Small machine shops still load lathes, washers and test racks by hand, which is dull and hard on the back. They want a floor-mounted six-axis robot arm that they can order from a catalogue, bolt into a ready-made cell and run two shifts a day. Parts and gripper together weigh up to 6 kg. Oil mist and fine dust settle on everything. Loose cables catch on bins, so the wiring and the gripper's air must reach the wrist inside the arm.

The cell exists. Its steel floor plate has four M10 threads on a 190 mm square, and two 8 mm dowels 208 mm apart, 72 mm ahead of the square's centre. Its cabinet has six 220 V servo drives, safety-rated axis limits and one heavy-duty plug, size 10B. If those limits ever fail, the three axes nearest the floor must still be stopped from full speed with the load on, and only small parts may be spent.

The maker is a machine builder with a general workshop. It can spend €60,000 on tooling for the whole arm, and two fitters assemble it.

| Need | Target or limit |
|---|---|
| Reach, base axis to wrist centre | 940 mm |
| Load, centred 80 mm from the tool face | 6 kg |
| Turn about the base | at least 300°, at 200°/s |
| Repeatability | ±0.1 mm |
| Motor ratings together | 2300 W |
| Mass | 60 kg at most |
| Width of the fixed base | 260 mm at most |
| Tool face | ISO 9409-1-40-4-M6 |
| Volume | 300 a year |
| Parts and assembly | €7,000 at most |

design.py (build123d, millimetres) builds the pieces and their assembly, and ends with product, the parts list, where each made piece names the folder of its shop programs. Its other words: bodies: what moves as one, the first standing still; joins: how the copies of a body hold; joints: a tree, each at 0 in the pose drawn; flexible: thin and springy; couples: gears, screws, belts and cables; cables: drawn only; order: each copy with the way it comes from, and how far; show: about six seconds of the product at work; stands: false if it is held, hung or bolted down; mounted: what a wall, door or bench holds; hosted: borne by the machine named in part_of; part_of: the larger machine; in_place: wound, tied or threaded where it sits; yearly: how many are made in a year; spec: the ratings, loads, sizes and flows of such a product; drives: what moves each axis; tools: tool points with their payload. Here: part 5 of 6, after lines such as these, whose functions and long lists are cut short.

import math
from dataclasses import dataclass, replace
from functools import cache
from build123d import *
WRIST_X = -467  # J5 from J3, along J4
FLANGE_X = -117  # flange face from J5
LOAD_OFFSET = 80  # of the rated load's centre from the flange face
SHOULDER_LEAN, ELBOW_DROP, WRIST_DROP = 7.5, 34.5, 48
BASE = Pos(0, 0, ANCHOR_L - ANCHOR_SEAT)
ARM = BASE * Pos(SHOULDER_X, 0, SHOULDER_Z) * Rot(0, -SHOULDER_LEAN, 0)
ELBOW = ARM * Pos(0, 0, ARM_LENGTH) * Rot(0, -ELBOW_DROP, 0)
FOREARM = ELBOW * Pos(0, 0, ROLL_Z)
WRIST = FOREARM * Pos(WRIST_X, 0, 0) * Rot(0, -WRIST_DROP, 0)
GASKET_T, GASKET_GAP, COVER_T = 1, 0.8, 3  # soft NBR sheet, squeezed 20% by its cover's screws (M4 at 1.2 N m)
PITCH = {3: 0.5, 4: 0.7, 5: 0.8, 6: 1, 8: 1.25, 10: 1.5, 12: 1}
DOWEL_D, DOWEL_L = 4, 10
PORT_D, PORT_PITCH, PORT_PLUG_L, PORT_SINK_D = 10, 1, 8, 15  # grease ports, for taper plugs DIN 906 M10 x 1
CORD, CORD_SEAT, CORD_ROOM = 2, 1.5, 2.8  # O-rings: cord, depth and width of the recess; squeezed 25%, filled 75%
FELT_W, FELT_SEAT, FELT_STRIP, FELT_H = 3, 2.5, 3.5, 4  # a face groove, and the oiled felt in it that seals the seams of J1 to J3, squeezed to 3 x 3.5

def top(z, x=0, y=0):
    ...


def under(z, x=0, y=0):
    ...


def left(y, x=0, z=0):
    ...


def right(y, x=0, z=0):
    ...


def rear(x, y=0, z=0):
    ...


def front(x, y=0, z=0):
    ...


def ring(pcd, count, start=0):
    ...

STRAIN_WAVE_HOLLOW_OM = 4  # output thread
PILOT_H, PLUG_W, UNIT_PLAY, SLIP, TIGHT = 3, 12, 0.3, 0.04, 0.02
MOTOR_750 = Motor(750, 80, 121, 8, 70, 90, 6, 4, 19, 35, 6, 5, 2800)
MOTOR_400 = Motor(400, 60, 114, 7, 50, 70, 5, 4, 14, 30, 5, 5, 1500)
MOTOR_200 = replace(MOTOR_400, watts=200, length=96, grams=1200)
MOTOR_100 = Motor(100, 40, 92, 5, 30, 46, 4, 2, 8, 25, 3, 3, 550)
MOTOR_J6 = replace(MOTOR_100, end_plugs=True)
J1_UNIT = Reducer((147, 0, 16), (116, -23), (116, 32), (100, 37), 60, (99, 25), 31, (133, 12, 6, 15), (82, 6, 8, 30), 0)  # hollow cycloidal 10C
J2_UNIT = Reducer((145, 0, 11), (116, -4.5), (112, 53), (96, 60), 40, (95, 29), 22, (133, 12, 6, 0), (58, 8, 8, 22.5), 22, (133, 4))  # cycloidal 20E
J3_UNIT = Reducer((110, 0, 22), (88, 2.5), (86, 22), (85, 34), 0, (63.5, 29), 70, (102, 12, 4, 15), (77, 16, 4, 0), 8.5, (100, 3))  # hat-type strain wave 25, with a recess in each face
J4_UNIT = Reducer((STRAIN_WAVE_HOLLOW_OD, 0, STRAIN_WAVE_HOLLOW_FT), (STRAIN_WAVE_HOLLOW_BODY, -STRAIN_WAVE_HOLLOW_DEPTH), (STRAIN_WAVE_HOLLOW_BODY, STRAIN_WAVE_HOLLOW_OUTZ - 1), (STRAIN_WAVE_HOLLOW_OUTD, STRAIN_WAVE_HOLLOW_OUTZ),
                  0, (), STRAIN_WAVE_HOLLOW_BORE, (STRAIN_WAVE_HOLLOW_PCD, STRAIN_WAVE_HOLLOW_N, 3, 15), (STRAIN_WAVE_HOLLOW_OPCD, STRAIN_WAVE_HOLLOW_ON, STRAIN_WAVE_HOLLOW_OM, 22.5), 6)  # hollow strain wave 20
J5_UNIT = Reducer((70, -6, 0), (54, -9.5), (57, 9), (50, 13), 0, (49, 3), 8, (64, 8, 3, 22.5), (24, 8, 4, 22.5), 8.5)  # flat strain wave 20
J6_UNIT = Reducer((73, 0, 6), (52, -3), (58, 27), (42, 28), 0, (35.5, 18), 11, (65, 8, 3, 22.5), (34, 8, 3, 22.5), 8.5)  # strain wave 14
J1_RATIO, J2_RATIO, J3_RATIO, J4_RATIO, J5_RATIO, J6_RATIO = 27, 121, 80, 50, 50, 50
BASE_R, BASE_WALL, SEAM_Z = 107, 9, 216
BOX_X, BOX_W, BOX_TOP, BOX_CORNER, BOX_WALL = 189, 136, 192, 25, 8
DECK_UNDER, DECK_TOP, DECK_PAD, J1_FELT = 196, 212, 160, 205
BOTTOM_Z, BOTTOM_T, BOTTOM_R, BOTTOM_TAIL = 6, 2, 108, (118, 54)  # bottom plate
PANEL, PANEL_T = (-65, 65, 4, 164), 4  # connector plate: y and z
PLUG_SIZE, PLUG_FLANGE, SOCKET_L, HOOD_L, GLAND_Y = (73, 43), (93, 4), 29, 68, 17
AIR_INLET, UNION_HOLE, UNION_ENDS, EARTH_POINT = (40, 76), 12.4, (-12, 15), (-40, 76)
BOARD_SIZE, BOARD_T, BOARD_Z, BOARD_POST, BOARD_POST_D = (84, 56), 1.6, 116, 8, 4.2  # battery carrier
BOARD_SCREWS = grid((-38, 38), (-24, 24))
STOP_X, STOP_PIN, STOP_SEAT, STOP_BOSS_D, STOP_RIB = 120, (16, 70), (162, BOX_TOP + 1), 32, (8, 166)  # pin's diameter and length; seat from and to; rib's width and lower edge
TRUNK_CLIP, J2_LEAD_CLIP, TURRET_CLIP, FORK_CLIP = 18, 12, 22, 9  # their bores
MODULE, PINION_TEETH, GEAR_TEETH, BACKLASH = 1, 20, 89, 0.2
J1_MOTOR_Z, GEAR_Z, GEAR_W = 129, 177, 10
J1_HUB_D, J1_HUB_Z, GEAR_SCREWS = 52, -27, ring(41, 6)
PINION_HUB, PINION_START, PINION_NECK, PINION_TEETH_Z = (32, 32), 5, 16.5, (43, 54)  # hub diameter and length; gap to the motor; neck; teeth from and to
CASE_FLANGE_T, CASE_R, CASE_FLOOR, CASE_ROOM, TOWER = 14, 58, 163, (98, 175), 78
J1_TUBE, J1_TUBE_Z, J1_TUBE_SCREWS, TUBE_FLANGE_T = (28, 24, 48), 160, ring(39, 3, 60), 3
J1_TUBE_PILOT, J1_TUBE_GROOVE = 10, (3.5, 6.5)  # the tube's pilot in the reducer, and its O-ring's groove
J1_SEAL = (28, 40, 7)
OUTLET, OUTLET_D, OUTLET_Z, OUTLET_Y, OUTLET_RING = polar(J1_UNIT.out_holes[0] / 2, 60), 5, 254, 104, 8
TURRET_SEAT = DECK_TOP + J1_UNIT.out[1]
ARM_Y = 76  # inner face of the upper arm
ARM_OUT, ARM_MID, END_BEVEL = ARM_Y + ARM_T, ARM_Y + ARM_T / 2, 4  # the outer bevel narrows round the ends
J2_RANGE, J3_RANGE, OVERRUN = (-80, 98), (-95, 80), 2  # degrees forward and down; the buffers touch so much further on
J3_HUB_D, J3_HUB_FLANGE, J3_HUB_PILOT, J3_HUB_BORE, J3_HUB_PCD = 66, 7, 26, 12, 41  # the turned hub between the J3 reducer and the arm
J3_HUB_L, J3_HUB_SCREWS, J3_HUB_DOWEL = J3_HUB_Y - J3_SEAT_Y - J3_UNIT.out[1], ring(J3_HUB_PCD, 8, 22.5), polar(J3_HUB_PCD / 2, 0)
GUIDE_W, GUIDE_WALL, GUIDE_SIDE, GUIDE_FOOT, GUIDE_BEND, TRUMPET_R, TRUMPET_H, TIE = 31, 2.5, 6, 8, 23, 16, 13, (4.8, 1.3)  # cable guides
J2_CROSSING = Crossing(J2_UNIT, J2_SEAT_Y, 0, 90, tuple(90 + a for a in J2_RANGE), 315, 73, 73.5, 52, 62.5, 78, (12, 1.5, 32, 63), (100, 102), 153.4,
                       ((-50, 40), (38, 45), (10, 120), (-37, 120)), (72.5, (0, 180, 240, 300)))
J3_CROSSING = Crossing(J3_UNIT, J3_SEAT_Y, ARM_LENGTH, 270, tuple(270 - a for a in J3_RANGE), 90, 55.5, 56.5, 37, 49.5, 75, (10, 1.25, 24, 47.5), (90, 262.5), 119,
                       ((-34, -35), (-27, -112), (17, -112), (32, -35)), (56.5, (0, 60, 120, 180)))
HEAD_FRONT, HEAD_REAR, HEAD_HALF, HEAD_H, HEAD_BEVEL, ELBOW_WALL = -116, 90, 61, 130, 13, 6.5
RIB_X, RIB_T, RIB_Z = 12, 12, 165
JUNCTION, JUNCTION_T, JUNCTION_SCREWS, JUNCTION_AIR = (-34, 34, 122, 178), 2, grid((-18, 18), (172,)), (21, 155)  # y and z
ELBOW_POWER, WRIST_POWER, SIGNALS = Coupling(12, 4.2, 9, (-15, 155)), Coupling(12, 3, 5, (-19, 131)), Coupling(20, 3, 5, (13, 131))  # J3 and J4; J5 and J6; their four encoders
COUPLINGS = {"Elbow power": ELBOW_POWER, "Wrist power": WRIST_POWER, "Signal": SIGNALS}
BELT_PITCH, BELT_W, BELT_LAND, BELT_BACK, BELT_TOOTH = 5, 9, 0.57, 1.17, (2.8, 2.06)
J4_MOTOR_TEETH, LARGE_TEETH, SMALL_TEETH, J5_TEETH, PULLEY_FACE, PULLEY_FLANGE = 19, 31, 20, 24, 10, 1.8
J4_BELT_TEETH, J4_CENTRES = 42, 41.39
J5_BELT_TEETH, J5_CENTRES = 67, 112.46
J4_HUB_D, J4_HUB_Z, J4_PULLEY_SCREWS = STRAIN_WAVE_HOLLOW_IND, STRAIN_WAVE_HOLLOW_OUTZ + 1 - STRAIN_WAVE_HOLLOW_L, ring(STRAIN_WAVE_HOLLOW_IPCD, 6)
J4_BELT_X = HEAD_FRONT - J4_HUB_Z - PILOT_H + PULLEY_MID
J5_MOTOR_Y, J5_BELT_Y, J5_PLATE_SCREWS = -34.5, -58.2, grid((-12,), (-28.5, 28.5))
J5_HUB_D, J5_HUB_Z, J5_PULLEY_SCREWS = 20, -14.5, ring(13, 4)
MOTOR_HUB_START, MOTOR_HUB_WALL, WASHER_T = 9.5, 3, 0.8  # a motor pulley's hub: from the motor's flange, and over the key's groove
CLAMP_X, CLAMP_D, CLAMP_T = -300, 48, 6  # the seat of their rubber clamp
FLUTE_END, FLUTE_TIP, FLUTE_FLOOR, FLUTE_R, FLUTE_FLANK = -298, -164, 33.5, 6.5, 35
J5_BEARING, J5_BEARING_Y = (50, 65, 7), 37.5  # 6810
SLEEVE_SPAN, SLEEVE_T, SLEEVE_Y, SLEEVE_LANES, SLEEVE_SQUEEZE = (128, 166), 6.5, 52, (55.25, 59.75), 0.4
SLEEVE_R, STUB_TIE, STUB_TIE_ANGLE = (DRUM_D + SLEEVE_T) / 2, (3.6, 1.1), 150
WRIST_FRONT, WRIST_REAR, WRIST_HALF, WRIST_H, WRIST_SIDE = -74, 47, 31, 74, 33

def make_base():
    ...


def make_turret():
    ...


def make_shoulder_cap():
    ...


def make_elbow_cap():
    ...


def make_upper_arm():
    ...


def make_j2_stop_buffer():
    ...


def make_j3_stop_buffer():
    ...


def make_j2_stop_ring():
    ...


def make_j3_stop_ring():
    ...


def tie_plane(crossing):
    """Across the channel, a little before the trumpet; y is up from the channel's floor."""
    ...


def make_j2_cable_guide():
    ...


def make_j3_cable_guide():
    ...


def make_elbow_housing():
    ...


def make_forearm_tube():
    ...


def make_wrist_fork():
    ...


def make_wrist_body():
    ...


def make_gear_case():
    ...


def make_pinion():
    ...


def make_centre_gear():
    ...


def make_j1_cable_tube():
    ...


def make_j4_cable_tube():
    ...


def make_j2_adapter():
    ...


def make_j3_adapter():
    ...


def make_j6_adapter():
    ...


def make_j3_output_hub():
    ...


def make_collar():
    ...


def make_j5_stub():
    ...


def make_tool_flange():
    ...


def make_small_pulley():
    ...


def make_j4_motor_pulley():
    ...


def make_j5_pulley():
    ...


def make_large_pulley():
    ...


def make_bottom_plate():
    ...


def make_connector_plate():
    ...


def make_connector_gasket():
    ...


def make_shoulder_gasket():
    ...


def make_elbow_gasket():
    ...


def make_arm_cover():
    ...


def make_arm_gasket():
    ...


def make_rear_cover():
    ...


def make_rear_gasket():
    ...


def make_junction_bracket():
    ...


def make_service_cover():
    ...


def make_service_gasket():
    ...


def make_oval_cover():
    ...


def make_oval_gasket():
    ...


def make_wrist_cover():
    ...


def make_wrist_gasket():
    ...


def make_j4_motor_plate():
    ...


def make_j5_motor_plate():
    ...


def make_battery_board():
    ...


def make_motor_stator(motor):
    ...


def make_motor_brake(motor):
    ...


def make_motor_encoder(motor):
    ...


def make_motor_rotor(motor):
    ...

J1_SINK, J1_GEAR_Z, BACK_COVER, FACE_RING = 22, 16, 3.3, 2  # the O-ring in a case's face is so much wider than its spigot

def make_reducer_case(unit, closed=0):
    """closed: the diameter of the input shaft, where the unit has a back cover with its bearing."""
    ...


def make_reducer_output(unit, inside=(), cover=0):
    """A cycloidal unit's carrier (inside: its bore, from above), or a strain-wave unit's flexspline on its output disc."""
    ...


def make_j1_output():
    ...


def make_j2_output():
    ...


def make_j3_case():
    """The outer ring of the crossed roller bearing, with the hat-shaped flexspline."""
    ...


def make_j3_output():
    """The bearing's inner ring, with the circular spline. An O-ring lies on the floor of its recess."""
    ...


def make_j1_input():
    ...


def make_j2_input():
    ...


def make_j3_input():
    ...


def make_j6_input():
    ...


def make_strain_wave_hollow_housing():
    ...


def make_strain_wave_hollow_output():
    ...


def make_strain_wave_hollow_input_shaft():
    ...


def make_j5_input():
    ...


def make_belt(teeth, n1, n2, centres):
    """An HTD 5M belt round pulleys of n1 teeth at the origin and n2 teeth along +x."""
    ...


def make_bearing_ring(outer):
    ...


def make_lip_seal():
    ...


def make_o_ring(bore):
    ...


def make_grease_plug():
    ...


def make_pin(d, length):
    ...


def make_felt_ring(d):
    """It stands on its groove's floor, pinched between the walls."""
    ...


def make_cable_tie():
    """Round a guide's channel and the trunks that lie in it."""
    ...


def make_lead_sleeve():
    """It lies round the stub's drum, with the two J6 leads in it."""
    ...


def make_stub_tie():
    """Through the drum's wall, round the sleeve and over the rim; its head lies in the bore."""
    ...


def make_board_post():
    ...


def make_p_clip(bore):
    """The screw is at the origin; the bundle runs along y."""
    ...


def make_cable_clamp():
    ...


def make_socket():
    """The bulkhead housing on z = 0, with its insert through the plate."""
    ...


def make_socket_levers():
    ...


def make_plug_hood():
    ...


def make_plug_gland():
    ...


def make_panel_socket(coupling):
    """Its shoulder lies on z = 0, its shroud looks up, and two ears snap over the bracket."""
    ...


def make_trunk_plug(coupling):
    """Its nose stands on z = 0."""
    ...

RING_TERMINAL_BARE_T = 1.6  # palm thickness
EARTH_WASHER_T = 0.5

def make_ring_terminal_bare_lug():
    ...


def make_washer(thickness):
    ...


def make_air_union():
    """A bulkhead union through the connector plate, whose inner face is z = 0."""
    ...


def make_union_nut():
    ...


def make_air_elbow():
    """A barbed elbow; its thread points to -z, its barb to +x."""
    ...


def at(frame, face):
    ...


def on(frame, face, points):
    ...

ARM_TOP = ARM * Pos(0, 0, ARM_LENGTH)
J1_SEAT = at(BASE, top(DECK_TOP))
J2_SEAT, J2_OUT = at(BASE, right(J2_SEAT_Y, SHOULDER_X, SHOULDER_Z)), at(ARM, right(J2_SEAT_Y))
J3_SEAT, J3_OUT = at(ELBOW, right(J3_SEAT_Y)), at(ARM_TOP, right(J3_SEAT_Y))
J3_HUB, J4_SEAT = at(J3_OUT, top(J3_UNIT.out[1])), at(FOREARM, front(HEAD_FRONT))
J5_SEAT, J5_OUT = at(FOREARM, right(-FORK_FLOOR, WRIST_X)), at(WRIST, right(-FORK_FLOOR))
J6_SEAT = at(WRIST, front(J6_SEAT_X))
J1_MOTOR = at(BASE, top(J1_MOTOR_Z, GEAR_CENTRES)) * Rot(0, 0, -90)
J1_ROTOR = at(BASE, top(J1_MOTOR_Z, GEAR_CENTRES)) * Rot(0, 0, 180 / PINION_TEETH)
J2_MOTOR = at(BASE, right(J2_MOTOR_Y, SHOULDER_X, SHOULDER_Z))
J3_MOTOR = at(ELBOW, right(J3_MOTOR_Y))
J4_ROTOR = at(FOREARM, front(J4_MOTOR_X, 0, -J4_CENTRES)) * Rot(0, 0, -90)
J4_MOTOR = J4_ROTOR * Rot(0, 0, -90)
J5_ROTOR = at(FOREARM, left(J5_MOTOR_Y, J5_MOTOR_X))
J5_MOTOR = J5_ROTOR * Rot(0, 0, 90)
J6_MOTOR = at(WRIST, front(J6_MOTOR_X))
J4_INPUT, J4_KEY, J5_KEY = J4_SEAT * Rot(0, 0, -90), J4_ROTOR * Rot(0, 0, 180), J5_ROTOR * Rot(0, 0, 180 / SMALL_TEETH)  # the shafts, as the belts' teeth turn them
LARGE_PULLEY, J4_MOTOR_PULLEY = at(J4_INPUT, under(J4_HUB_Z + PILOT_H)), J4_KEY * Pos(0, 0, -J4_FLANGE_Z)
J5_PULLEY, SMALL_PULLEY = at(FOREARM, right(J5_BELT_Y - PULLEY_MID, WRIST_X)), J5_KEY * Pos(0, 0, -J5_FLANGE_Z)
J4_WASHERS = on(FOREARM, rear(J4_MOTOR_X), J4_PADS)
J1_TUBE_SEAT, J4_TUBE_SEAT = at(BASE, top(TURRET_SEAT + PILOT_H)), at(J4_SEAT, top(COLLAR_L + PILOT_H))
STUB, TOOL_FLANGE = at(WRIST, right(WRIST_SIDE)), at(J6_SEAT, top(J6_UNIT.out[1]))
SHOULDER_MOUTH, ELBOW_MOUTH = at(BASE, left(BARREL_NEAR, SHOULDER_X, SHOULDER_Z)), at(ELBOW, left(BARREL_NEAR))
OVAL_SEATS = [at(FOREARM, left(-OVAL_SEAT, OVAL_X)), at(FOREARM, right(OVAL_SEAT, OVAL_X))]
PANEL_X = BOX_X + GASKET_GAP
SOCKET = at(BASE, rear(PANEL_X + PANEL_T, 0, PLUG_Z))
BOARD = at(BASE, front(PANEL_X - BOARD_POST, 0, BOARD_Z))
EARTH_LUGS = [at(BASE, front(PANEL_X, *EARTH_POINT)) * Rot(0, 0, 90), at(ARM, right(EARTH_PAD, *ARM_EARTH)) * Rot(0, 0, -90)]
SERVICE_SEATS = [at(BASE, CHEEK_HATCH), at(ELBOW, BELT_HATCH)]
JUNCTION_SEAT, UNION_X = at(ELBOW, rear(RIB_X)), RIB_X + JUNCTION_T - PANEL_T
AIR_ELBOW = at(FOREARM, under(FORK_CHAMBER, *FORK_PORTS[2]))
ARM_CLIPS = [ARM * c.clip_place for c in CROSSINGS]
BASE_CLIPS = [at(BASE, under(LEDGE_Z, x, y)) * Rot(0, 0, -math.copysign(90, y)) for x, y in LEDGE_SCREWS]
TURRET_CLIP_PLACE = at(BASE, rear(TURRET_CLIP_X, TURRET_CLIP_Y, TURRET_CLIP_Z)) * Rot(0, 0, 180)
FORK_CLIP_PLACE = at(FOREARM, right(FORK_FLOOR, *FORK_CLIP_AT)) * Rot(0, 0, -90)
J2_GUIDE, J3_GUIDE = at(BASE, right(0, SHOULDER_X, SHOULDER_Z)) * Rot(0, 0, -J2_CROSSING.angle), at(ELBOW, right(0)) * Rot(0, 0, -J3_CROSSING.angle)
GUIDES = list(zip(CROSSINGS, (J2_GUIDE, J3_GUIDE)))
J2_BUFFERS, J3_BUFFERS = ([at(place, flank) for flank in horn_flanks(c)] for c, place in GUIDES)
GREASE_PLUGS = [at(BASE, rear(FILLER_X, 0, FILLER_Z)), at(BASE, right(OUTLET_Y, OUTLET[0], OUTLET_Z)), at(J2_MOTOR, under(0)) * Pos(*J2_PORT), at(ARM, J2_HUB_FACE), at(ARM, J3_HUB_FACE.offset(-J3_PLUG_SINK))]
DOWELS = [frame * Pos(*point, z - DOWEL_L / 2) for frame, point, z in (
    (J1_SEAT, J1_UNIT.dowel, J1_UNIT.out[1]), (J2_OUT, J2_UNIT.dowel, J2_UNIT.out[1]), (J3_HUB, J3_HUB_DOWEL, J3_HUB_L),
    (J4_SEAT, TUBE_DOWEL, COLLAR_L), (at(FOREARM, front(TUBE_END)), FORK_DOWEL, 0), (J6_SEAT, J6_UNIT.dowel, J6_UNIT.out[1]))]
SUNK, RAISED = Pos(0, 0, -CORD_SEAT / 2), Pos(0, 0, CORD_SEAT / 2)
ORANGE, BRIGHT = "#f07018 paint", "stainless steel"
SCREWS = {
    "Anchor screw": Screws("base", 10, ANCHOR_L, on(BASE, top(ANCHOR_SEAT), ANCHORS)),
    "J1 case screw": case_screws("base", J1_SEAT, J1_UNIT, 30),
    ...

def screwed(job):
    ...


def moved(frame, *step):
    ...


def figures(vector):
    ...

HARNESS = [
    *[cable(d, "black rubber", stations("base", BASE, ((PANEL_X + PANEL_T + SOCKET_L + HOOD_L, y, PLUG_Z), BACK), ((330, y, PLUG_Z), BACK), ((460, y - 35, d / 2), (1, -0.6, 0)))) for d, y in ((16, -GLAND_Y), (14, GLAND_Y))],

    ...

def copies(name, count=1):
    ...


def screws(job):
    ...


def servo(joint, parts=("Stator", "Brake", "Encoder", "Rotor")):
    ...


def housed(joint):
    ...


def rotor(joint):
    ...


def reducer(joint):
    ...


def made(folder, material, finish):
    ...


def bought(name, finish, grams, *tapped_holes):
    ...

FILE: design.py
def threads(points, size, mouth, depth, male=False):
    return [{"male": male, "d": size, "pitch": PITCH[size], "from": figures((x, y, mouth)), "to": figures((x, y, mouth + depth))} for x, y in points]


def servo_pieces(motor):
    name = f"AC servo motor {motor.label} 220 V, 3000 rpm rated and 6000 at most, {motor.frame} frame, keyed shaft with seal, 24 V brake, and 17-bit absolute encoder that also reads the winding's thermal protector"
    shares = {"Stator": (0.55, "dark grey paint"), "Brake": (0.2, "dark grey paint"), "Encoder": (0.05, "black plastic")}
    pieces = {f"{part} {motor.label}": bought(name, finish, round(share * motor.grams)) for part, (share, finish) in shares.items()}
    return {**pieces, f"Rotor {motor.label}": bought(name, "steel", round(0.2 * motor.grams), threads([(0, 0)], motor.end_screw, motor.shaft_l, -13))}


def reducer_pieces(joint, name, unit, grams, case=(), output=None, hub=(), finish="steel"):
    output = output or [threads(unit.out_points, unit.out_holes[2], unit.out[1], -unit.out_depth)]
    return {f"{joint} reducer case": bought(name, finish, grams[0], *case), f"{joint} reducer output": bought(name, "steel", grams[1], *output), f"{joint} reducer input": bought(name, "steel", grams[2], *hub)}


def way_of(frame, sense=1):
    return figures(Plane(frame).z_dir * sense)


def put(names, frame, travel, sense=1):
    """A step of the order: the pieces come in along the frame's z, or against it."""
    return {"put": [names] if isinstance(names, str) else names, "from": way_of(frame, sense), "travel": travel}


def steered(name, frame, *moves):
    """A step with several straight moves, from the piece's place outward."""
    return {"put": [name], "path": [figures(moved(frame, *move)) for move in moves]}


def drive_in(job, travel=60):
    return put(screws(job), SCREWS[job].places[0], SCREWS[job].length + travel)


def group(name, *steps):
    return {"group": name, "steps": list(steps)}


def hinge(name, fixed, moving, frame, sense=1, span=None):
    return {"name": name, "type": "hinge", "on": fixed, "moves": moving, "at": figures(frame.position), "axis": way_of(frame, sense), **({"range": span} if span else {})}


def geared(joint, follower, ratio):
    return {"follows": follower, "drive": joint, "ratio": ratio, "between": [f"{joint} reducer input-1", f"{joint} reducer output-1"], "unit": True}


def cartridge(joint, seat, rings=None, plugs=()):
    """Adapter, motor, input and reducer, built up on the bench."""
    case = group(f"{joint} reducer", {"put": reducer(joint)[:2]}, *([put(rings[1], seat, 20, -1)] if rings else []))
    return group(f"{joint} drive", {"put": [f"{joint} adapter-1"]}, *(put(plug, seat, 30, -1) for plug in plugs), *([put(rings[0], seat, 20, -1)] if rings else []), put(servo(joint), seat, 60, -1), drive_in(f"{joint} motor screw", 130),
                 put(f"{joint} reducer input-1", seat, 60), drive_in(f"{joint} input screw"), case, put(f"@{joint} reducer", seat, 90), *([drive_in(f"{joint} keeper screw")] if rings else []))


def stopped(joint, seat, buffers):
    """The steps that screw a reducer down, with its stop ring and the two buffers."""
    return [drive_in(f"{joint} short case screw"), put(f"{joint} stop ring-1", seat, 60), drive_in(f"{joint} case screw"),
            *(put(f"{joint} {piece}-{k + 1}", place, travel) for k, place in enumerate(buffers) for piece, travel in (("stop buffer", 60), ("buffer screw", 70)))]


def cover_up(name, copy, seat, job):
    return [put(f"{name} gasket-{copy}", seat, 20), put(f"{name} cover-{copy}", seat, 20), drive_in(job)]


def fork_screw_way(place):
    """Into the flute from the side, then along it."""
    along, outward = Plane(place).z_dir, (place.position - at(FOREARM, rear(FLUTE_END)).position).normalized()
    return [figures(along * 21), figures(outward * 40)]


if __name__ == "__main__":
    assembly = Compound(children=[
        BASE * make_base(),  # Base-1
        at(BASE, top(STOP_SEAT[0], STOP_X)) * make_pin(*STOP_PIN),  # Stop pin-1
        at(BASE, top(SEAM_Z - FELT_SEAT)) * make_felt_ring(J1_FELT),  # J1 felt ring-1
        at(BASE, top(BOTTOM_Z - BOTTOM_T)) * make_bottom_plate(),  # Bottom plate-1
        at(BASE, rear(BOX_X)) * make_connector_gasket(),  # Connector gasket-1
        at(BASE, rear(PANEL_X)) * make_connector_plate(),  # Connector plate-1
        SOCKET * make_socket(),  # Socket-1
        *[SOCKET * Rot(0, 0, turn) * make_socket_levers() for turn in (0, 180)],  # Socket lever
        SOCKET * make_plug_hood(),  # Plug hood-1
        *[SOCKET * Pos(y, 0, SOCKET_L + HOOD_L) * make_plug_gland() for y in (-GLAND_Y, GLAND_Y)],  # Plug gland
        *[place * make_air_union() for place in (at(BASE, rear(PANEL_X, *AIR_INLET)), at(ELBOW, rear(UNION_X, *JUNCTION_AIR)))],  # Air union
        *[place * make_union_nut() for place in (at(BASE, front(PANEL_X, *AIR_INLET)), at(ELBOW, front(RIB_X, *JUNCTION_AIR)))],  # Union nut
        *[place * make_ring_terminal_bare_lug() for place in EARTH_LUGS],  # Earth lug
        *[place * Pos(0, 0, RING_TERMINAL_BARE_T) * make_washer(EARTH_WASHER_T) for place in EARTH_LUGS],  # Earth washer
        *[place * make_board_post() for place in on(BOARD, top(-BOARD_POST - PANEL_T), BOARD_SCREWS)],  # Board post
        BOARD * make_battery_board(),  # Battery board-1
        BASE * make_gear_case(),  # Gear case-1
        at(BASE, top(CASE_ROOM[1] - J1_SEAL[2])) * make_lip_seal(),  # Lip seal-1
        J1_ROTOR * Pos(0, 0, PINION_START) * make_pinion(),  # Pinion-1
        at(BASE, top(GEAR_Z)) * make_centre_gear(),  # Centre gear-1
        J1_SEAT * make_reducer_case(J1_UNIT),  # J1 reducer case-1
        J1_SEAT * make_j1_output(),  # J1 reducer output-1
        J1_SEAT * make_j1_input(),  # J1 reducer input-1
        J1_TUBE_SEAT * make_j1_cable_tube(),  # J1 cable tube-1
        BASE * make_turret(),  # Turret-1
        SHOULDER_MOUTH * make_shoulder_gasket(),  # Shoulder gasket-1
        SHOULDER_MOUTH * Pos(0, 0, GASKET_GAP) * make_shoulder_cap(),  # Shoulder cap-1
        J2_SEAT * make_j2_adapter(),  # J2 adapter-1
        J2_SEAT * make_reducer_case(J2_UNIT),  # J2 reducer case-1
        J2_OUT * make_j2_output(),  # J2 reducer output-1
        J2_SEAT * make_j2_input(),  # J2 reducer input-1
        ARM * make_upper_arm(),  # Upper arm-1
        at(ARM, left(ARM_Y + FELT_SEAT)) * make_felt_ring(J2_CROSSING.felt),  # J2 felt ring-1
        at(ARM_TOP, left(ARM_Y + FELT_SEAT)) * make_felt_ring(J3_CROSSING.felt),  # J3 felt ring-1
        J2_GUIDE * make_j2_stop_ring(),  # J2 stop ring-1
        J3_GUIDE * make_j3_stop_ring(),  # J3 stop ring-1
        *[place * make_j2_stop_buffer() for place in J2_BUFFERS],  # J2 stop buffer
        *[place * make_j3_stop_buffer() for place in J3_BUFFERS],  # J3 stop buffer
        J2_GUIDE * make_j2_cable_guide(),  # J2 cable guide-1
        J3_GUIDE * make_j3_cable_guide(),  # J3 cable guide-1
        *[at(place, tie_plane(crossing)) * make_cable_tie() for crossing, place in GUIDES],  # Cable tie
        *[place * make_p_clip(TRUNK_CLIP) for place in (*ARM_CLIPS, BASE_CLIPS[0])],  # Harness clip
        BASE_CLIPS[1] * make_p_clip(J2_LEAD_CLIP),  # Lead clip-1
        TURRET_CLIP_PLACE * make_p_clip(TURRET_CLIP),  # Turret clip-1
        FORK_CLIP_PLACE * make_p_clip(FORK_CLIP),  # Fork clip-1
        *[place * make_service_gasket() for place in SERVICE_SEATS],  # Service gasket
        *[place * Pos(0, 0, GASKET_GAP) * make_service_cover() for place in SERVICE_SEATS],  # Service cover
        at(ARM, left(ARM_OUT + GASKET_T)) * make_arm_gasket(),  # Arm gasket-1
        at(ARM, left(ARM_OUT + GASKET_GAP + COVER_T)) * make_arm_cover(),  # Arm cover-1
        J3_SEAT * make_j3_adapter(),  # J3 adapter-1
        J3_SEAT * make_j3_case(),  # J3 reducer case-1
        J3_OUT * make_j3_output(),  # J3 reducer output-1
        J3_HUB * make_j3_output_hub(),  # J3 output hub-1
        J3_SEAT * make_j3_input(),  # J3 reducer input-1
        ELBOW * make_elbow_housing(),  # Elbow housing-1
        ELBOW_MOUTH * make_elbow_gasket(),  # Elbow gasket-1
        ELBOW_MOUTH * Pos(0, 0, GASKET_GAP) * make_elbow_cap(),  # Elbow cap-1
        at(ELBOW, rear(HEAD_REAR)) * make_rear_gasket(),  # Rear gasket-1
        at(ELBOW, rear(HEAD_REAR + GASKET_GAP)) * make_rear_cover(),  # Rear cover-1
        JUNCTION_SEAT * make_junction_bracket(),  # Junction bracket-1
        JUNCTION_SEAT * Pos(*ELBOW_POWER.at) * make_panel_socket(ELBOW_POWER),  # Elbow power socket-1
        JUNCTION_SEAT * Pos(*ELBOW_POWER.at, JUNCTION_T) * make_trunk_plug(ELBOW_POWER),  # Elbow power plug-1
        JUNCTION_SEAT * Pos(*WRIST_POWER.at) * make_panel_socket(WRIST_POWER),  # Wrist power socket-1
        JUNCTION_SEAT * Pos(*WRIST_POWER.at, JUNCTION_T) * make_trunk_plug(WRIST_POWER),  # Wrist power plug-1
        JUNCTION_SEAT * Pos(*SIGNALS.at) * make_panel_socket(SIGNALS),  # Signal socket-1
        JUNCTION_SEAT * Pos(*SIGNALS.at, JUNCTION_T) * make_trunk_plug(SIGNALS),  # Signal plug-1
        J4_SEAT * Rot(0, 0, J4_UNIT.holes[3]) * make_strain_wave_hollow_housing(),  # J4 reducer case-1
        J4_SEAT * Rot(0, 0, J4_UNIT.out_holes[3]) * make_strain_wave_hollow_output(),  # J4 reducer output-1
        J4_INPUT * make_strain_wave_hollow_input_shaft(),  # J4 reducer input-1
        *[place * make_washer(WASHER_T) for place in J4_WASHERS],  # Plate washer
        J4_ROTOR * make_j4_motor_plate(),  # J4 motor plate-1
        LARGE_PULLEY * make_large_pulley(),  # Large pulley-1
        J4_MOTOR_PULLEY * make_j4_motor_pulley(),  # J4 motor pulley-1
        SMALL_PULLEY * make_small_pulley(),  # Small pulley-1
        J5_PULLEY * make_j5_pulley(),  # J5 pulley-1
        at(FOREARM, front(J4_BELT_X)) * Rot(0, 0, 90) * make_belt(J4_BELT_TEETH, LARGE_TEETH, J4_MOTOR_TEETH, J4_CENTRES),  # J4 belt-1
        J4_SEAT * make_collar(),  # Collar-1
        J4_TUBE_SEAT * make_j4_cable_tube(),  # J4 cable tube-1
        FOREARM * make_forearm_tube(),  # Forearm tube-1
        at(FOREARM, rear(CLAMP_X - CLAMP_T)) * make_cable_clamp(),  # Cable clamp-1
        FOREARM * make_wrist_fork(),  # Wrist fork-1
        AIR_ELBOW * make_air_elbow(),  # Air elbow-1
        *[place * make_oval_gasket() for place in OVAL_SEATS],  # Oval gasket
        *[place * Pos(0, 0, GASKET_GAP) * make_oval_cover() for place in OVAL_SEATS],  # Oval cover
        J5_ROTOR * make_j5_motor_plate(),  # J5 motor plate-1
        at(FOREARM, left(J5_BELT_Y, WRIST_X)) * make_belt(J5_BELT_TEETH, J5_TEETH, SMALL_TEETH, J5_CENTRES),  # J5 belt-1
        J5_SEAT * make_reducer_case(J5_UNIT, J5_HUB_D),  # J5 reducer case-1
        J5_OUT * make_reducer_output(J5_UNIT, cover=BACK_COVER),  # J5 reducer output-1
        J5_SEAT * make_j5_input(),  # J5 reducer input-1
        at(FOREARM, right(J5_BEARING_Y, WRIST_X)) * make_bearing_ring(True),  # Bearing outer ring-1
        at(WRIST, right(J5_BEARING_Y)) * make_bearing_ring(False),  # Bearing inner ring-1
        STUB * make_j5_stub(),  # J5 stub-1
        at(WRIST, right(0)) * Rot(0, 0, -SLEEVE_SPAN[1]) * make_lead_sleeve(),  # Lead sleeve-1
        at(WRIST, right(0)) * Rot(0, 0, -STUB_TIE_ANGLE) * make_stub_tie(),  # Stub tie-1
        WRIST * make_wrist_body(),  # Wrist body-1
        at(WRIST, rear(WRIST_REAR)) * make_wrist_gasket(),  # Wrist gasket-1
        at(WRIST, rear(WRIST_REAR + GASKET_GAP)) * make_wrist_cover(),  # Wrist cover-1
        J6_SEAT * make_j6_adapter(),  # J6 adapter-1
        J6_SEAT * make_reducer_case(J6_UNIT),  # J6 reducer case-1
        J6_SEAT * make_reducer_output(J6_UNIT),  # J6 reducer output-1
        J6_SEAT * make_j6_input(),  # J6 reducer input-1
        TOOL_FLANGE * make_tool_flange(),  # Tool flange-1
        *[place * make_motor_stator(MOTOR_750) for place in (J1_MOTOR, J2_MOTOR)],  # Stator 750 W
        *[place * make_motor_brake(MOTOR_750) for place in (J1_MOTOR, J2_MOTOR)],  # Brake 750 W
        *[place * make_motor_encoder(MOTOR_750) for place in (J1_MOTOR, J2_MOTOR)],  # Encoder 750 W
        *[place * make_motor_rotor(MOTOR_750) for place in (J1_ROTOR, J2_MOTOR)],  # Rotor 750 W
        J3_MOTOR * make_motor_stator(MOTOR_400),  # Stator 400 W-1
        J3_MOTOR * make_motor_brake(MOTOR_400),  # Brake 400 W-1
        J3_MOTOR * make_motor_encoder(MOTOR_400),  # Encoder 400 W-1
        J3_MOTOR * make_motor_rotor(MOTOR_400),  # Rotor 400 W-1
        J4_MOTOR * make_motor_stator(MOTOR_200),  # Stator 200 W-1
        J4_MOTOR * make_motor_brake(MOTOR_200),  # Brake 200 W-1
        J4_MOTOR * make_motor_encoder(MOTOR_200),  # Encoder 200 W-1
        J4_KEY * make_motor_rotor(MOTOR_200),  # Rotor 200 W-1
        J5_MOTOR * make_motor_stator(MOTOR_100),  # Stator 100 W-1
        J5_MOTOR * make_motor_brake(MOTOR_100),  # Brake 100 W-1
        J5_MOTOR * make_motor_encoder(MOTOR_100),  # Encoder 100 W-1

        J5_KEY * make_motor_rotor(MOTOR_100),  # Rotor 100 W-1
        J6_MOTOR * make_motor_stator(MOTOR_J6),  # Stator 100 W end-wired-1
        J6_MOTOR * make_motor_brake(MOTOR_J6),  # Brake 100 W end-wired-1
        J6_MOTOR * make_motor_encoder(MOTOR_J6),  # Encoder 100 W end-wired-1
        J6_MOTOR * make_motor_rotor(MOTOR_J6),  # Rotor 100 W end-wired-1
        *[place * SUNK * make_o_ring(J1_UNIT.back[0]) for place in (J1_SEAT, at(BASE, top(DECK_UNDER)))],  # O-ring 116
        *[place * Pos(0, 0, PILOT_H) * RAISED * make_o_ring(MOTOR_750.pilot - 2 * CORD) for place in (J1_MOTOR, J2_MOTOR, at(J3_HUB, under(0)))],  # O-ring 66
        J3_MOTOR * Pos(0, 0, PILOT_H) * RAISED * make_o_ring(MOTOR_400.pilot - 2 * CORD),  # O-ring 46-1
        J2_SEAT * RAISED * make_o_ring(J2_UNIT.back[0] + FACE_RING),  # O-ring 118-1
        J3_SEAT * RAISED * make_o_ring(J3_UNIT.back[0] + FACE_RING),  # O-ring 90-1
        at(BASE, top(TURRET_SEAT, *OUTLET)) * RAISED * make_o_ring(OUTLET_RING),  # O-ring 8-1
        J1_TUBE_SEAT * Pos(0, 0, -sum(J1_TUBE_GROOVE) / 2) * make_o_ring(J1_TUBE[0]),  # O-ring 28-1
        J2_OUT * Pos(0, 0, J2_UNIT.out[1] + PILOT_H) * RAISED * make_o_ring(J2_UNIT.pilot - 2 * CORD),  # O-ring 36-1
        J3_HUB * Pos(0, 0, J3_HUB_L + PILOT_H) * RAISED * make_o_ring(J3_HUB_PILOT - 2 * CORD),  # O-ring 22-1
        *[place * make_grease_plug() for place in GREASE_PLUGS],  # Grease plug
        *[place * make_pin(DOWEL_D, DOWEL_L) for place in DOWELS],  # Dowel
        *[screw for screw in screwed("Anchor screw")],  # Anchor screw
        *[screw for screw in screwed("J1 case screw")],  # J1 case screw
        *[screw for screw in screwed("Gear case screw")],  # Gear case screw
        *[screw for screw in screwed("J1 motor screw")],  # J1 motor screw
        *[screw for screw in screwed("Base clip screw")],  # Base clip screw
        *[screw for screw in screwed("Bottom plate screw")],  # Bottom plate screw
        *[screw for screw in screwed("Connector plate screw")],  # Connector plate screw
        *[screw for screw in screwed("Socket screw")],  # Socket screw
        *[screw for screw in screwed("Board screw")],  # Board screw
        *[screw for screw in screwed("Earth screw")],  # Earth screw
        *[screw for screw in screwed("Pinion screw")],  # Pinion screw
        *[screw for screw in screwed("Centre gear screw")],  # Centre gear screw
        *[screw for screw in screwed("J1 output screw")],  # J1 output screw
        *[screw for screw in screwed("J1 tube screw")],  # J1 tube screw
        *[screw for screw in screwed("J2 case screw")],  # J2 case screw
        *[screw for screw in screwed("J2 short case screw")],  # J2 short case screw
        *[screw for screw in screwed("J2 buffer screw")],  # J2 buffer screw
        *[screw for screw in screwed("J2 keeper screw")],  # J2 keeper screw
        *[screw for screw in screwed("J2 guide screw")],  # J2 guide screw
        *[screw for screw in screwed("J2 motor screw")],  # J2 motor screw
        *[screw for screw in screwed("Turret clip screw")],  # Turret clip screw
        *[screw for screw in screwed("Turret cover screw")],  # Turret cover screw
        *[screw for screw in screwed("Shoulder cap screw")],  # Shoulder cap screw
        *[screw for screw in screwed("J2 input screw")],  # J2 input screw
        *[screw for screw in screwed("J2 output screw")],  # J2 output screw
        *[screw for screw in screwed("J3 hub screw")],  # J3 hub screw
        *[screw for screw in screwed("J3 output screw")],  # J3 output screw
        *[screw for screw in screwed("Clip screw")],  # Clip screw
        *[screw for screw in screwed("Arm earth screw")],  # Arm earth screw
        *[screw for screw in screwed("Arm cover screw")],  # Arm cover screw
        *[screw for screw in screwed("J3 case screw")],  # J3 case screw
        *[screw for screw in screwed("J3 short case screw")],  # J3 short case screw
        *[screw for screw in screwed("J3 buffer screw")],  # J3 buffer screw
        *[screw for screw in screwed("J3 keeper screw")],  # J3 keeper screw
        *[screw for screw in screwed("J3 guide screw")],  # J3 guide screw
        *[screw for screw in screwed("J3 motor screw")],  # J3 motor screw
        *[screw for screw in screwed("Elbow cap screw")],  # Elbow cap screw
        *[screw for screw in screwed("J4 case screw")],  # J4 case screw
        *[screw for screw in screwed("J4 motor screw")],  # J4 motor screw
        *[screw for screw in screwed("J4 plate screw")],  # J4 plate screw
        *[screw for screw in screwed("Jack screw")],  # Jack screw
        *[screw for screw in screwed("Belt cover screw")],  # Belt cover screw
        *[screw for screw in screwed("Rear cover screw")],  # Rear cover screw
        *[screw for screw in screwed("Junction screw")],  # Junction screw
        *[screw for screw in screwed("J3 input screw")],  # J3 input screw
        *[screw for screw in screwed("J4 pulley screw")],  # J4 pulley screw
        *[screw for screw in screwed("J4 shaft screw")],  # J4 shaft screw
        *[screw for screw in screwed("Collar screw")],  # Collar screw
        *[screw for screw in screwed("J4 tube screw")],  # J4 tube screw
        *[screw for screw in screwed("Forearm screw")],  # Forearm screw
        *[screw for screw in screwed("Fork screw")],  # Fork screw
        *[screw for screw in screwed("J5 case screw")],  # J5 case screw
        *[screw for screw in screwed("J5 motor screw")],  # J5 motor screw
        *[screw for screw in screwed("J5 plate screw")],  # J5 plate screw
        *[screw for screw in screwed("J5 shaft screw")],  # J5 shaft screw
        *[screw for screw in screwed("J5 pulley screw")],  # J5 pulley screw
        *[screw for screw in screwed("Fork clip screw")],  # Fork clip screw
        *[screw for screw in screwed("Left cover screw")],  # Left cover screw
        *[screw for screw in screwed("Right cover screw")],  # Right cover screw
        *[screw for screw in screwed("Port plug")],  # Port plug
        *[screw for screw in screwed("J5 output screw")],  # J5 output screw
        *[screw for screw in screwed("Stub screw")],  # Stub screw
        *[screw for screw in screwed("J6 case screw")],  # J6 case screw
        *[screw for screw in screwed("J6 motor screw")],  # J6 motor screw
        *[screw for screw in screwed("Nose plug")],  # Nose plug
        *[screw for screw in screwed("Wrist cover screw")],  # Wrist cover screw
        *[screw for screw in screwed("J6 input screw")],  # J6 input screw
        *[screw for screw in screwed("Flange screw")],  # Flange screw
    ])

# The foundry solution-treats and ages the castings to T6 before they are milled.
CAST, BAR, SHEET, STEEL, NBR = "aluminium A356", "aluminium 6061-T6", "aluminium 5052-H32", "mild steel S235", "rubber NBR"
CONNECTOR = "heavy-duty modular connector 10B, 36 poles 250 V 10 A, 25 poles 50 V 4 A and earth, bulkhead housing with two levers and top-entry hood with two glands"
LINKS = {
    "base": [],
    "turret": ["Turret-1", "J1 reducer output-1", "J1 cable tube-1", "Dowel-1", "Shoulder gasket-1", "Shoulder cap-1", "J2 adapter-1", "J2 reducer case-1", "O-ring 118-1", "O-ring 66-2", *housed("J2"),
               "O-ring 28-1", "O-ring 8-1", "Grease plug-2", "Grease plug-3", "Turret clip-1", "Service gasket-1", "Service cover-1", "J2 stop ring-1", *copies("J2 stop buffer", 2), "J2 cable guide-1", "Cable tie-1"],
    "upper arm": ["Upper arm-1", "J2 reducer output-1", "J3 reducer output-1", "J3 output hub-1", "O-ring 66-3", "Dowel-2", "Dowel-3", *copies("Harness clip", 2), "Arm gasket-1", "Arm cover-1",
                  "O-ring 36-1", "O-ring 22-1", "Grease plug-4", "Grease plug-5", "J2 felt ring-1", "J3 felt ring-1", "Earth lug-2", "Earth washer-2"],
    "elbow": ["Elbow housing-1", "J3 adapter-1", "J3 reducer case-1", "O-ring 90-1", "O-ring 46-1", *housed("J3"), "Elbow gasket-1", "Elbow cap-1", "Rear gasket-1", "Rear cover-1",
              "Junction bracket-1", *(f"{name} {half}-1" for name in COUPLINGS for half in ("socket", "plug")), "Air union-2", "Union nut-2",
              "J4 reducer case-1", *copies("Plate washer", 4), "J4 motor plate-1", *housed("J4"), "J4 belt-1", "Service gasket-2", "Service cover-2", "J3 stop ring-1", *copies("J3 stop buffer", 2), "J3 cable guide-1", "Cable tie-2"],
    "forearm": ["Forearm tube-1", "J4 reducer output-1", "Collar-1", "J4 cable tube-1", "Dowel-4", "Dowel-5", "Cable clamp-1", "Wrist fork-1", "Air elbow-1", *copies("Oval gasket", 2), *copies("Oval cover", 2),
                "J5 motor plate-1", *housed("J5"), "J5 belt-1", "J5 reducer case-1", "Bearing outer ring-1", "Fork clip-1"],
    "wrist": ["Wrist body-1", "J5 reducer output-1", "Bearing inner ring-1", "J5 stub-1", "Lead sleeve-1", "Stub tie-1", "Wrist gasket-1", "Wrist cover-1", "J6 adapter-1", "J6 reducer case-1", *housed("J6")],
    "flange": ["Tool flange-1", "J6 reducer output-1", "Dowel-6"],
    "J1 input": ["J1 reducer input-1", "Centre gear-1"],
    "J1 rotor": [rotor("J1"), "Pinion-1"],
    "J2 rotor": [rotor("J2"), "J2 reducer input-1"],
    "J3 rotor": [rotor("J3"), "J3 reducer input-1"],
    "J4 input": ["J4 reducer input-1", "Large pulley-1"],
    "J4 rotor": [rotor("J4"), "J4 motor pulley-1"],
    "J5 input": ["J5 reducer input-1", "J5 pulley-1"],
    "J5 rotor": [rotor("J5"), "Small pulley-1"],
    "J6 rotor": [rotor("J6"), "J6 reducer input-1"],
}
REAR, ELBOW_REAR, WRIST_BACK = at(BASE, rear(0)), at(ELBOW, rear(0)), at(WRIST, rear(0))

product = {
    "name": "Six-axis industrial robot arm, 940 mm, 6 kg",
    "yearly": 300,
    "pieces": {
        "Base": made("base", CAST, ORANGE),
        "Turret": made("turret", CAST, ORANGE),
        "Shoulder cap": made("shoulder_cap", CAST, ORANGE),
        "Upper arm": made("upper_arm", CAST, ORANGE),
        "Elbow housing": made("elbow_housing", CAST, ORANGE),
        "Elbow cap": made("elbow_cap", CAST, ORANGE),
        "Forearm tube": made("forearm_tube", CAST, ORANGE),
        "Wrist fork": made("wrist_fork", CAST, ORANGE),
        "Wrist body": made("wrist_body", CAST, ORANGE),
        "Gear case": made("gear_case", CAST, "aluminium"),
        "Pinion": made("pinion", "case-hardening steel 16MnCr5", "steel"),
        "Centre gear": made("centre_gear", "case-hardening steel 16MnCr5", "steel"),
        "J1 cable tube": made("j1_cable_tube", "steel C45", "steel"),
        "J4 cable tube": made("j4_cable_tube", BAR, "aluminium"),
        "J2 adapter": made("j2_adapter", BAR, "aluminium"),
        "J3 adapter": made("j3_adapter", BAR, "aluminium"),
        "J3 output hub": made("j3_output_hub", BAR, "aluminium"),
        "J6 adapter": made("j6_adapter", BAR, ORANGE),
        "Collar": made("collar", BAR, ORANGE),
        "J5 stub": made("j5_stub", BAR, "aluminium"),
        "J2 stop ring": made("j2_stop_ring", "aluminium 7075-T6", "aluminium"),
        "J3 stop ring": made("j3_stop_ring", "aluminium 7075-T6", "aluminium"),
        "J2 stop buffer": made("j2_stop_buffer", STEEL, "zinc steel"),
        "J3 stop buffer": made("j3_stop_buffer", STEEL, "zinc steel"),
        "J2 cable guide": made("j2_cable_guide", "PA12", "white plastic"),
        "J3 cable guide": made("j3_cable_guide", "PA12", "white plastic"),
        "Tool flange": made("tool_flange", "steel C45", "blackened steel"),
        "Small pulley": made("small_pulley", BAR, "anodised aluminium"),
        "Large pulley": made("large_pulley", BAR, "anodised aluminium"),
        "J4 motor pulley": made("j4_motor_pulley", BAR, "anodised aluminium"),
        "J5 pulley": made("j5_pulley", BAR, "anodised aluminium"),
        "Bottom plate": made("bottom_plate", STEEL, "zinc steel"),
        "Connector plate": made("connector_plate", STEEL, "zinc steel"),
        "Junction bracket": made("junction_bracket", STEEL, "zinc steel"),
        "J4 motor plate": made("j4_motor_plate", BAR, "aluminium"),
        "J5 motor plate": made("j5_motor_plate", STEEL, "zinc steel"),
        "Arm cover": made("arm_cover", SHEET, ORANGE),
        "Rear cover": made("rear_cover", SHEET, ORANGE),
        "Oval cover": made("oval_cover", SHEET, ORANGE),
        "Wrist cover": made("wrist_cover", SHEET, ORANGE),
        "Service cover": made("service_cover", SHEET, ORANGE),
        "Connector gasket": made("connector_gasket", NBR, "black rubber"),
        "Shoulder gasket": made("shoulder_gasket", NBR, "black rubber"),
        "Elbow gasket": made("elbow_gasket", NBR, "black rubber"),
        "Arm gasket": made("arm_gasket", NBR, "black rubber"),
        "Rear gasket": made("rear_gasket", NBR, "black rubber"),
        "Oval gasket": made("oval_gasket", NBR, "black rubber"),
        "Wrist gasket": made("wrist_gasket", NBR, "black rubber"),
        "Service gasket": made("service_gasket", NBR, "black rubber"),
        "Battery board": made("battery_board", "FR4", "green plastic"),
        **servo_pieces(MOTOR_750), **servo_pieces(MOTOR_400), **servo_pieces(MOTOR_200), **servo_pieces(MOTOR_100), **servo_pieces(MOTOR_J6),
        **reducer_pieces("J1", f"hollow cycloidal reducer 10C, ratio {J1_RATIO}, 98 N m", J1_UNIT, (2100, 2050, 450), (),
                         [threads(J1_TUBE_SCREWS, 3, J1_UNIT.out[1] + PILOT_H, -7)], [threads(GEAR_SCREWS, 4, J1_HUB_Z, 10)]),
        **reducer_pieces("J2", f"cycloidal reducer 20E, ratio {J2_RATIO}, 167 N m", J2_UNIT, (2100, 2400, 200), [threads(J2_UNIT.keepers, J2_UNIT.keeper[1], 0, J2_UNIT.flange[2])]),
        **reducer_pieces("J3", f"high-torque hat-type strain wave reducer unit 25, ratio {J3_RATIO}, 82 N m, crossed roller bearing for 258 N m of tilt", J3_UNIT, (650, 490, 170), [threads(J3_UNIT.keepers, J3_UNIT.keeper[1], 0, J3_UNIT.flange[2])]),
        **reducer_pieces("J4", f"strain wave reducer, hollow unit 20, {J4_RATIO} to 1, 25 N m, bore 21", J4_UNIT, (938, 276, 120),
                         output=[threads(ring(*J4_UNIT.out_holes[:2]), STRAIN_WAVE_HOLLOW_OM, J4_UNIT.out[1], -J4_UNIT.out_depth)], hub=[threads(J4_PULLEY_SCREWS, 3, J4_HUB_Z, 4.5)]),
        **reducer_pieces("J5", f"flat strain wave reducer unit 20 with input hub, ratio {J5_RATIO}, 17 N m", J5_UNIT, (250, 200, 100), hub=[threads(J5_PULLEY_SCREWS, 3, J5_HUB_Z, 8)]),
        **reducer_pieces("J6", f"high-torque strain wave reducer unit 14, ratio {J6_RATIO}, 7 N m", J6_UNIT, (370, 100, 50), finish=ORANGE),
        "J4 belt": {**bought(f"timing belt HTD {J4_BELT_TEETH * BELT_PITCH}-5M-{BELT_W}", "black rubber", 8), "material": "rubber CR"},
        "J5 belt": {**bought(f"timing belt HTD {J5_BELT_TEETH * BELT_PITCH}-5M-{BELT_W}", "black rubber", 12), "material": "rubber CR"},
        "Bearing outer ring": bought("sealed ball bearing 6810-2RS C3, 50 x 65 x 7", "steel", 30),
        "Bearing inner ring": bought("sealed ball bearing 6810-2RS C3, 50 x 65 x 7", "steel", 22),
        "Lip seal": {**bought("radial shaft seal 28 x 40 x 7 NBR", "black rubber", 8), "material": NBR},
        **{f"O-ring {bore}": {"bought": f"ORING {bore}x{CORD}"} for bore in (J1_UNIT.back[0], J1_TUBE[0], OUTLET_RING, J2_UNIT.back[0] + FACE_RING, J3_UNIT.back[0] + FACE_RING,
                                                                               *(pilot - 2 * CORD for pilot in (MOTOR_750.pilot, MOTOR_400.pilot, J2_UNIT.pilot, J3_HUB_PILOT)))},
        **{f"{joint} felt ring": {**bought(f"oiled wool felt strip {FELT_STRIP} x {FELT_H}, laid to a ring of {d:g}", "grey fabric", round(d / 70)), "material": "felt"}
           for joint, d in (("J1", J1_FELT), ("J2", J2_CROSSING.felt), ("J3", J3_CROSSING.felt))},
        "Stop pin": {"bought": f"ISO2338 {STOP_PIN[0]}x{STOP_PIN[1]}", "finish": ORANGE},
        "Grease plug": {**bought("taper screw plug DIN906 M10x1, steel, hexagon socket 5", "blackened steel", 4),
                        "threads": [{"male": True, "d": PORT_D, "pitch": PORT_PITCH, "from": [0, 0, 0], "to": [0, 0, -PORT_PLUG_L]}]},
        "Socket": bought(CONNECTOR, "grey paint", 190),
        "Socket lever": bought(CONNECTOR, "zinc steel", 25),
        "Plug hood": bought(CONNECTOR, "grey paint", 260),
        "Plug gland": bought(CONNECTOR, "nickel", 45),
        **{f"{name} {half}": {**bought(f"keyed latching connector, panel socket and plug with cable grips, {c.poles} poles at {c.pitch:g} mm, 250 V {c.amps} A", "black plastic", round(c.poles * c.pitch / 7)), "material": "PA6"}
           for name, c in COUPLINGS.items() for half in ("socket", "plug")},
        "Air union": bought("push-in bulkhead union for 4 mm tube, M12 x 1", "nickel", 18, threads([(0, 0)], 12, PANEL_T, -14, True)),
        "Union nut": bought("panel nut M12 x 1", "nickel", 3, threads([(0, 0)], 12, 0, 4)),
        "Air elbow": bought("barbed elbow M5 for 4 mm tube", "nickel", 4, threads([(0, 0)], 5, 0, -4, True)),
        "Earth lug": bought("bare ring terminal 2.5 mm2, M4", "tin", 1),
        "Earth washer": {"bought": "DIN137 M4"},
        "Cable clamp": {**bought("slit rubber cable clamp grommet, 49 mm, for five leads", "black rubber", 10), "material": NBR},
        **{name: bought(f"rubber-lined P-clip {bore} mm, M5", "zinc steel", round(2 * bore / 3)) for name, bore in (("Harness clip", TRUNK_CLIP), ("Lead clip", J2_LEAD_CLIP), ("Turret clip", TURRET_CLIP), ("Fork clip", FORK_CLIP))},
        "Cable tie": {**bought(f"cable tie {TIE[0]} x 160, PA66", "black plastic", 1), "material": "PA6", "flexible": True},
        "Stub tie": {**bought(f"cable tie {STUB_TIE[0]} x 100, PA66", "black plastic", 0.4), "material": "PA6", "flexible": True},
        "Lead sleeve": {**bought("rubber cable sleeve 7 x 1, 14 long", "black rubber", 0.5), "material": "rubber CR"},
        "Plate washer": {"bought": "ISO7089 M4"},
        "Board post": {"bought": f"STANDOFF M3x{PANEL_T + BOARD_POST}"},
        "Dowel": {"bought": f"ISO2338 {DOWEL_D}x{DOWEL_L}"},
        **{job: {"bought": f"{s.standard} M{s.size}x{s.length}", "finish": s.finish, **({"hosted": True} if job == "Anchor screw" else {})} for job, s in SCREWS.items()},
    },
    "bodies": {body: (names or ["Base-1"]) + [screw for job, s in SCREWS.items() if s.body == body for screw in screws(job)] for body, names in LINKS.items()},
    "joins": [["Lip seal-1", "Gear case-1", "press"], ["Bearing outer ring-1", "Wrist fork-1", "press"], ["Bearing inner ring-1", "J5 stub-1", "press"], ["Cable clamp-1", "Forearm tube-1", "press"],
              *[[f"Dowel-{k}", f"J{k} reducer output-1", "press"] for k in (1, 2, 6)], ["Dowel-3", "J3 output hub-1", "press"], *[[post, "Connector plate-1", "press"] for post in copies("Board post", 4)], ["Stop pin-1", "Base-1", "press"],
              *[[f"Cable tie-{k}", f"J{k + 1} cable guide-1", "tie"] for k in (1, 2)], ["Stub tie-1", "J5 stub-1", "tie"], ["Stub tie-1", "Lead sleeve-1", "tie"],
              *[[f"{name} socket-1", "Junction bracket-1", "snap"] for name in COUPLINGS]],
    "joints": [
        hinge("J1", "base", "turret", J1_SEAT, 1, [-170, 170]),
        hinge("J2", "turret", "upper arm", J2_SEAT, -1, [end - SHOULDER_LEAN for end in J2_RANGE]),
        hinge("J3", "upper arm", "elbow", J3_SEAT, -1, [end - ELBOW_DROP for end in J3_RANGE]),
        hinge("J4", "elbow", "forearm", J4_SEAT, 1, [-180, 180]),
        hinge("J5", "forearm", "wrist", J5_SEAT, -1, [-120 - WRIST_DROP, 120 - WRIST_DROP]),
        hinge("J6", "wrist", "flange", J6_SEAT, 1, [-360, 360]),
        hinge("J1 input", "base", "J1 input", J1_SEAT),
        hinge("J1 rotor", "base", "J1 rotor", J1_MOTOR),
        hinge("J2 rotor", "turret", "J2 rotor", J2_MOTOR, -1),
        hinge("J3 rotor", "elbow", "J3 rotor", J3_MOTOR, -1),
        hinge("J4 input", "elbow", "J4 input", J4_SEAT),
        hinge("J4 rotor", "elbow", "J4 rotor", J4_MOTOR),
        hinge("J5 input", "forearm", "J5 input", J5_SEAT, -1),
        hinge("J5 rotor", "forearm", "J5 rotor", J5_MOTOR),
        hinge("J6 rotor", "wrist", "J6 rotor", J6_MOTOR),
    ],
    "couples": [
        geared("J1", "J1 input", J1_RATIO),
        {"follows": "J1 rotor", "drive": "J1 input", "ratio": -GEAR_TEETH / PINION_TEETH, "between": ["Pinion-1", "Centre gear-1"]},
        geared("J2", "J2 rotor", J2_RATIO),
        geared("J3", "J3 rotor", -J3_RATIO - 1),  # its flexspline stands with the motor
        geared("J4", "J4 input", -J4_RATIO),
        {"follows": "J4 rotor", "drive": "J4 input", "between": ["J4 motor pulley-1", "Large pulley-1"], "belt": "J4 belt-1"},
        geared("J5", "J5 input", -J5_RATIO),
        {"follows": "J5 rotor", "drive": "J5 input", "between": ["Small pulley-1", "J5 pulley-1"], "belt": "J5 belt-1"},
        geared("J6", "J6 rotor", -J6_RATIO),
    ],
    # Rated and peak: the lesser of the reducer's rating and what the motor gives through it (cycloidal 80%, strain wave 70%, belt 97%; J4's seals take 0.36 N m at its input).
    # Top speeds take 4500 to 6000 rpm. Stretched level, with its harness and with 6 kg at 80 from the flange, the arm asks 167 N m of J2, 71 of J3 and 12.5 of J4 and J5.
    # The controller slows a stretched arm so that each reducer's mean torque stays within its rating. It keeps J1 under 1500 degrees/s2, and while J1 turns, the shares that J1, J2 and J3
    # use of their top speeds add up to 110% at most. With the Coriolis load, J3's bearing then takes 181 of its 258 N m of tilt, and 255 if J1's brake falls in a power cut.
    "drives": [{"joint": joint, "by": servo(joint, ("Stator", "Rotor")), "rated": rated, "peak": peak, "speed": speed, "brake": True} for joint, rated, peak, speed in (
        ("J1", 98, 245, 237), ("J2", 167, 412, 267), ("J3", 72, 178, 370), ("J4", 22, 55, 337), ("J5", 12.9, 38, 600), ("J6", 7, 23, 588))],
    "tools": [{"on": "Tool flange-1", "at": figures((WRIST * Pos(FLANGE_X - LOAD_OFFSET, 0, 0)).position), "payload_kg": 6}],
    # The cabinet, which is left out, holds the mains breaker and fuses, six servo drivers, the 24 V supply and the stop circuit. All reach the arm through the 10B plug:
    # three phases and a brake pair for each motor on 30 of its 36 power poles, and a supply pair and a data pair for each encoder on 24 of its 25 signal poles; screens go to the hood.
    # Motors: 220 V three-phase from each driver, whose limit gives the drive's peak and no more. Rated and limit: J1 4.2 and 4.5 A, J2 4.2 and 7.5 (1 mm2);
    # J3 2.6 and 6.4, J4 1.6 and 3.05 (0.75 mm2); J5 1.1 and 3.25, J6 1.1 and 2.25 (0.5 mm2; 0.25 in J6's own lead).
    # Brakes: 24 V, 2.2 A in all, each from its driver's brake output, on a pair in the motor's orange power lead; springs close them.
    # Encoders: 5 V, 0.1 A, and one RS-485 pair from each driver, in the black leads; 3.6 V, 0.1 mA from the fused battery board joins them behind the socket and keeps the turn counts.
    # Stop (category 1): the buttons on pendant and cabinet make the drivers brake on the path, within those limits; after 0.5 s a safety timer opens two contactors ahead of them and cuts the brakes' 24 V.
    # Earth: one green wire goes from the socket to the connector plate's own screw, and one to the upper arm's; each power lead has an earth core to its motor's frame, and so to the link that carries it.
    # J1 and J2 have a pair of leads each; three trunks plug into the junction bracket in the elbow, and a pair runs from its sockets to each of J3 to J6.
    # Each power socket takes the six cores of two motors; the signal socket four supply pairs, four data pairs and, on two pairs of poles, the battery. Contacts go in after the leads are threaded.
    # The leads are loose, finely stranded ETFE cores in a braided sleeve. Six power cores (1.9, 1.6 or 1.35 across) lay up to 5.7, 4.8 and 4.1, a power trunk's twelve to 6.7;
    # an encoder's three screened pairs to 3.5, the signal trunk's nine to 6.8. The two J6 leads, which roll on the J5 drum, have a PUR jacket instead.
    # Air: union on the connector plate, blue tube, union on the junction bracket, blue tube, elbow (with thread sealant), and the front port on the fork, whose plug gives way to the tool's fitting.
    "cables": HARNESS,
    "order": [
        # The base stands on an open trestle. The harness is threaded as the links go on, and J1 to J3 are filled with grease before their plugs go in for good
        {"put": ["Base-1"]}, put("Stop pin-1", BASE, 40),
        put("O-ring 116-1", BASE, 20), put(reducer("J1"), BASE, 60), drive_in("J1 case screw"), put("J1 felt ring-1", BASE, 50),
        group("J1 tube", {"put": ["J1 cable tube-1"]}, put("O-ring 28-1", BASE, 100, -1)), put("@J1 tube", BASE, 100), drive_in("J1 tube screw"), put("Dowel-1", BASE, 20),
        group("turret", {"put": ["Turret-1"]}, put("O-ring 8-1", BASE, 40, -1), put("Grease plug-2", J2_SEAT, 20)), put("@turret", BASE, 60), drive_in("J1 output screw", 200),
        put("Centre gear-1", BASE, 200, -1), drive_in("Centre gear screw", 200),
        group("gear case", {"put": ["Gear case-1"]}, put("Lip seal-1", BASE, 40), put("O-ring 116-2", BASE, 20), put("O-ring 66-1", BASE, 20, -1), put("Grease plug-1", REAR, 30)),
        put("@gear case", BASE, 200, -1), drive_in("Gear case screw", 200),
        group("J1 motor", {"put": servo("J1")}, put("Pinion-1", BASE, 40), drive_in("Pinion screw")),
        put("@J1 motor", BASE, 200, -1), drive_in("J1 motor screw", 140), put(["Harness clip-3", "Lead clip-1"], BASE, 70, -1), drive_in("Base clip screw"),
        put("Turret clip-1", REAR, 110), drive_in("Turret clip screw", 110),
        cartridge("J2", J2_SEAT, ("O-ring 66-2", "O-ring 118-1"), ["Grease plug-3"]), put("@J2 drive", J2_SEAT, 200), *stopped("J2", J2_SEAT, J2_BUFFERS),
        group("upper arm", {"put": ["Upper arm-1"]}, put(["O-ring 36-1", "O-ring 22-1", "J2 felt ring-1", "J3 felt ring-1"], J2_SEAT, 30, -1)),
        put("Dowel-2", J2_SEAT, 20), put("@upper arm", J2_SEAT, 40), drive_in("J2 output screw"),
        cartridge("J3", J3_SEAT, ("O-ring 46-1", "O-ring 90-1")),
        group("elbow", {"put": ["Elbow housing-1"]}, put("@J3 drive", J3_SEAT, 190), put("O-ring 66-3", J3_SEAT, 40), put("J3 output hub-1", J3_SEAT, 40), drive_in("J3 hub screw"), put("Dowel-3", J3_SEAT, 20),
              *stopped("J3", J3_SEAT, J3_BUFFERS)),
        put("@elbow", J3_SEAT, 40, -1), drive_in("J3 output screw"), put(["Grease plug-4", "Grease plug-5"], J2_SEAT, 60),
        put("J2 cable guide-1", J2_SEAT, 100), drive_in("J2 guide screw", 100), put("J3 cable guide-1", J3_SEAT, 100), drive_in("J3 guide screw", 100), {"put": copies("Cable tie", 2), "in_place": "tied"},
        group("J4 reducer", {"put": reducer("J4")}, put("Large pulley-1", LARGE_PULLEY, 20), drive_in("J4 pulley screw")), put("@J4 reducer", J4_SEAT, 70), drive_in("J4 case screw"),
        group("J4 motor", {"put": servo("J4")}, put("J4 motor plate-1", J4_MOTOR, 40), drive_in("J4 motor screw", 100), put("J4 motor pulley-1", J4_MOTOR, 30), drive_in("J4 shaft screw")),
        {"put": ["J4 belt-1"], "in_place": "threaded"},  # through the side opening, where it is held open for the motor's pulley, and its tension is gauged
        steered("@J4 motor", ELBOW, (14, 0, 0), (0, 3, 0), (180, 0, 0)), put(copies("Plate washer", 4), ELBOW_REAR, 160), drive_in("Jack screw", 10), drive_in("J4 plate screw", 160),
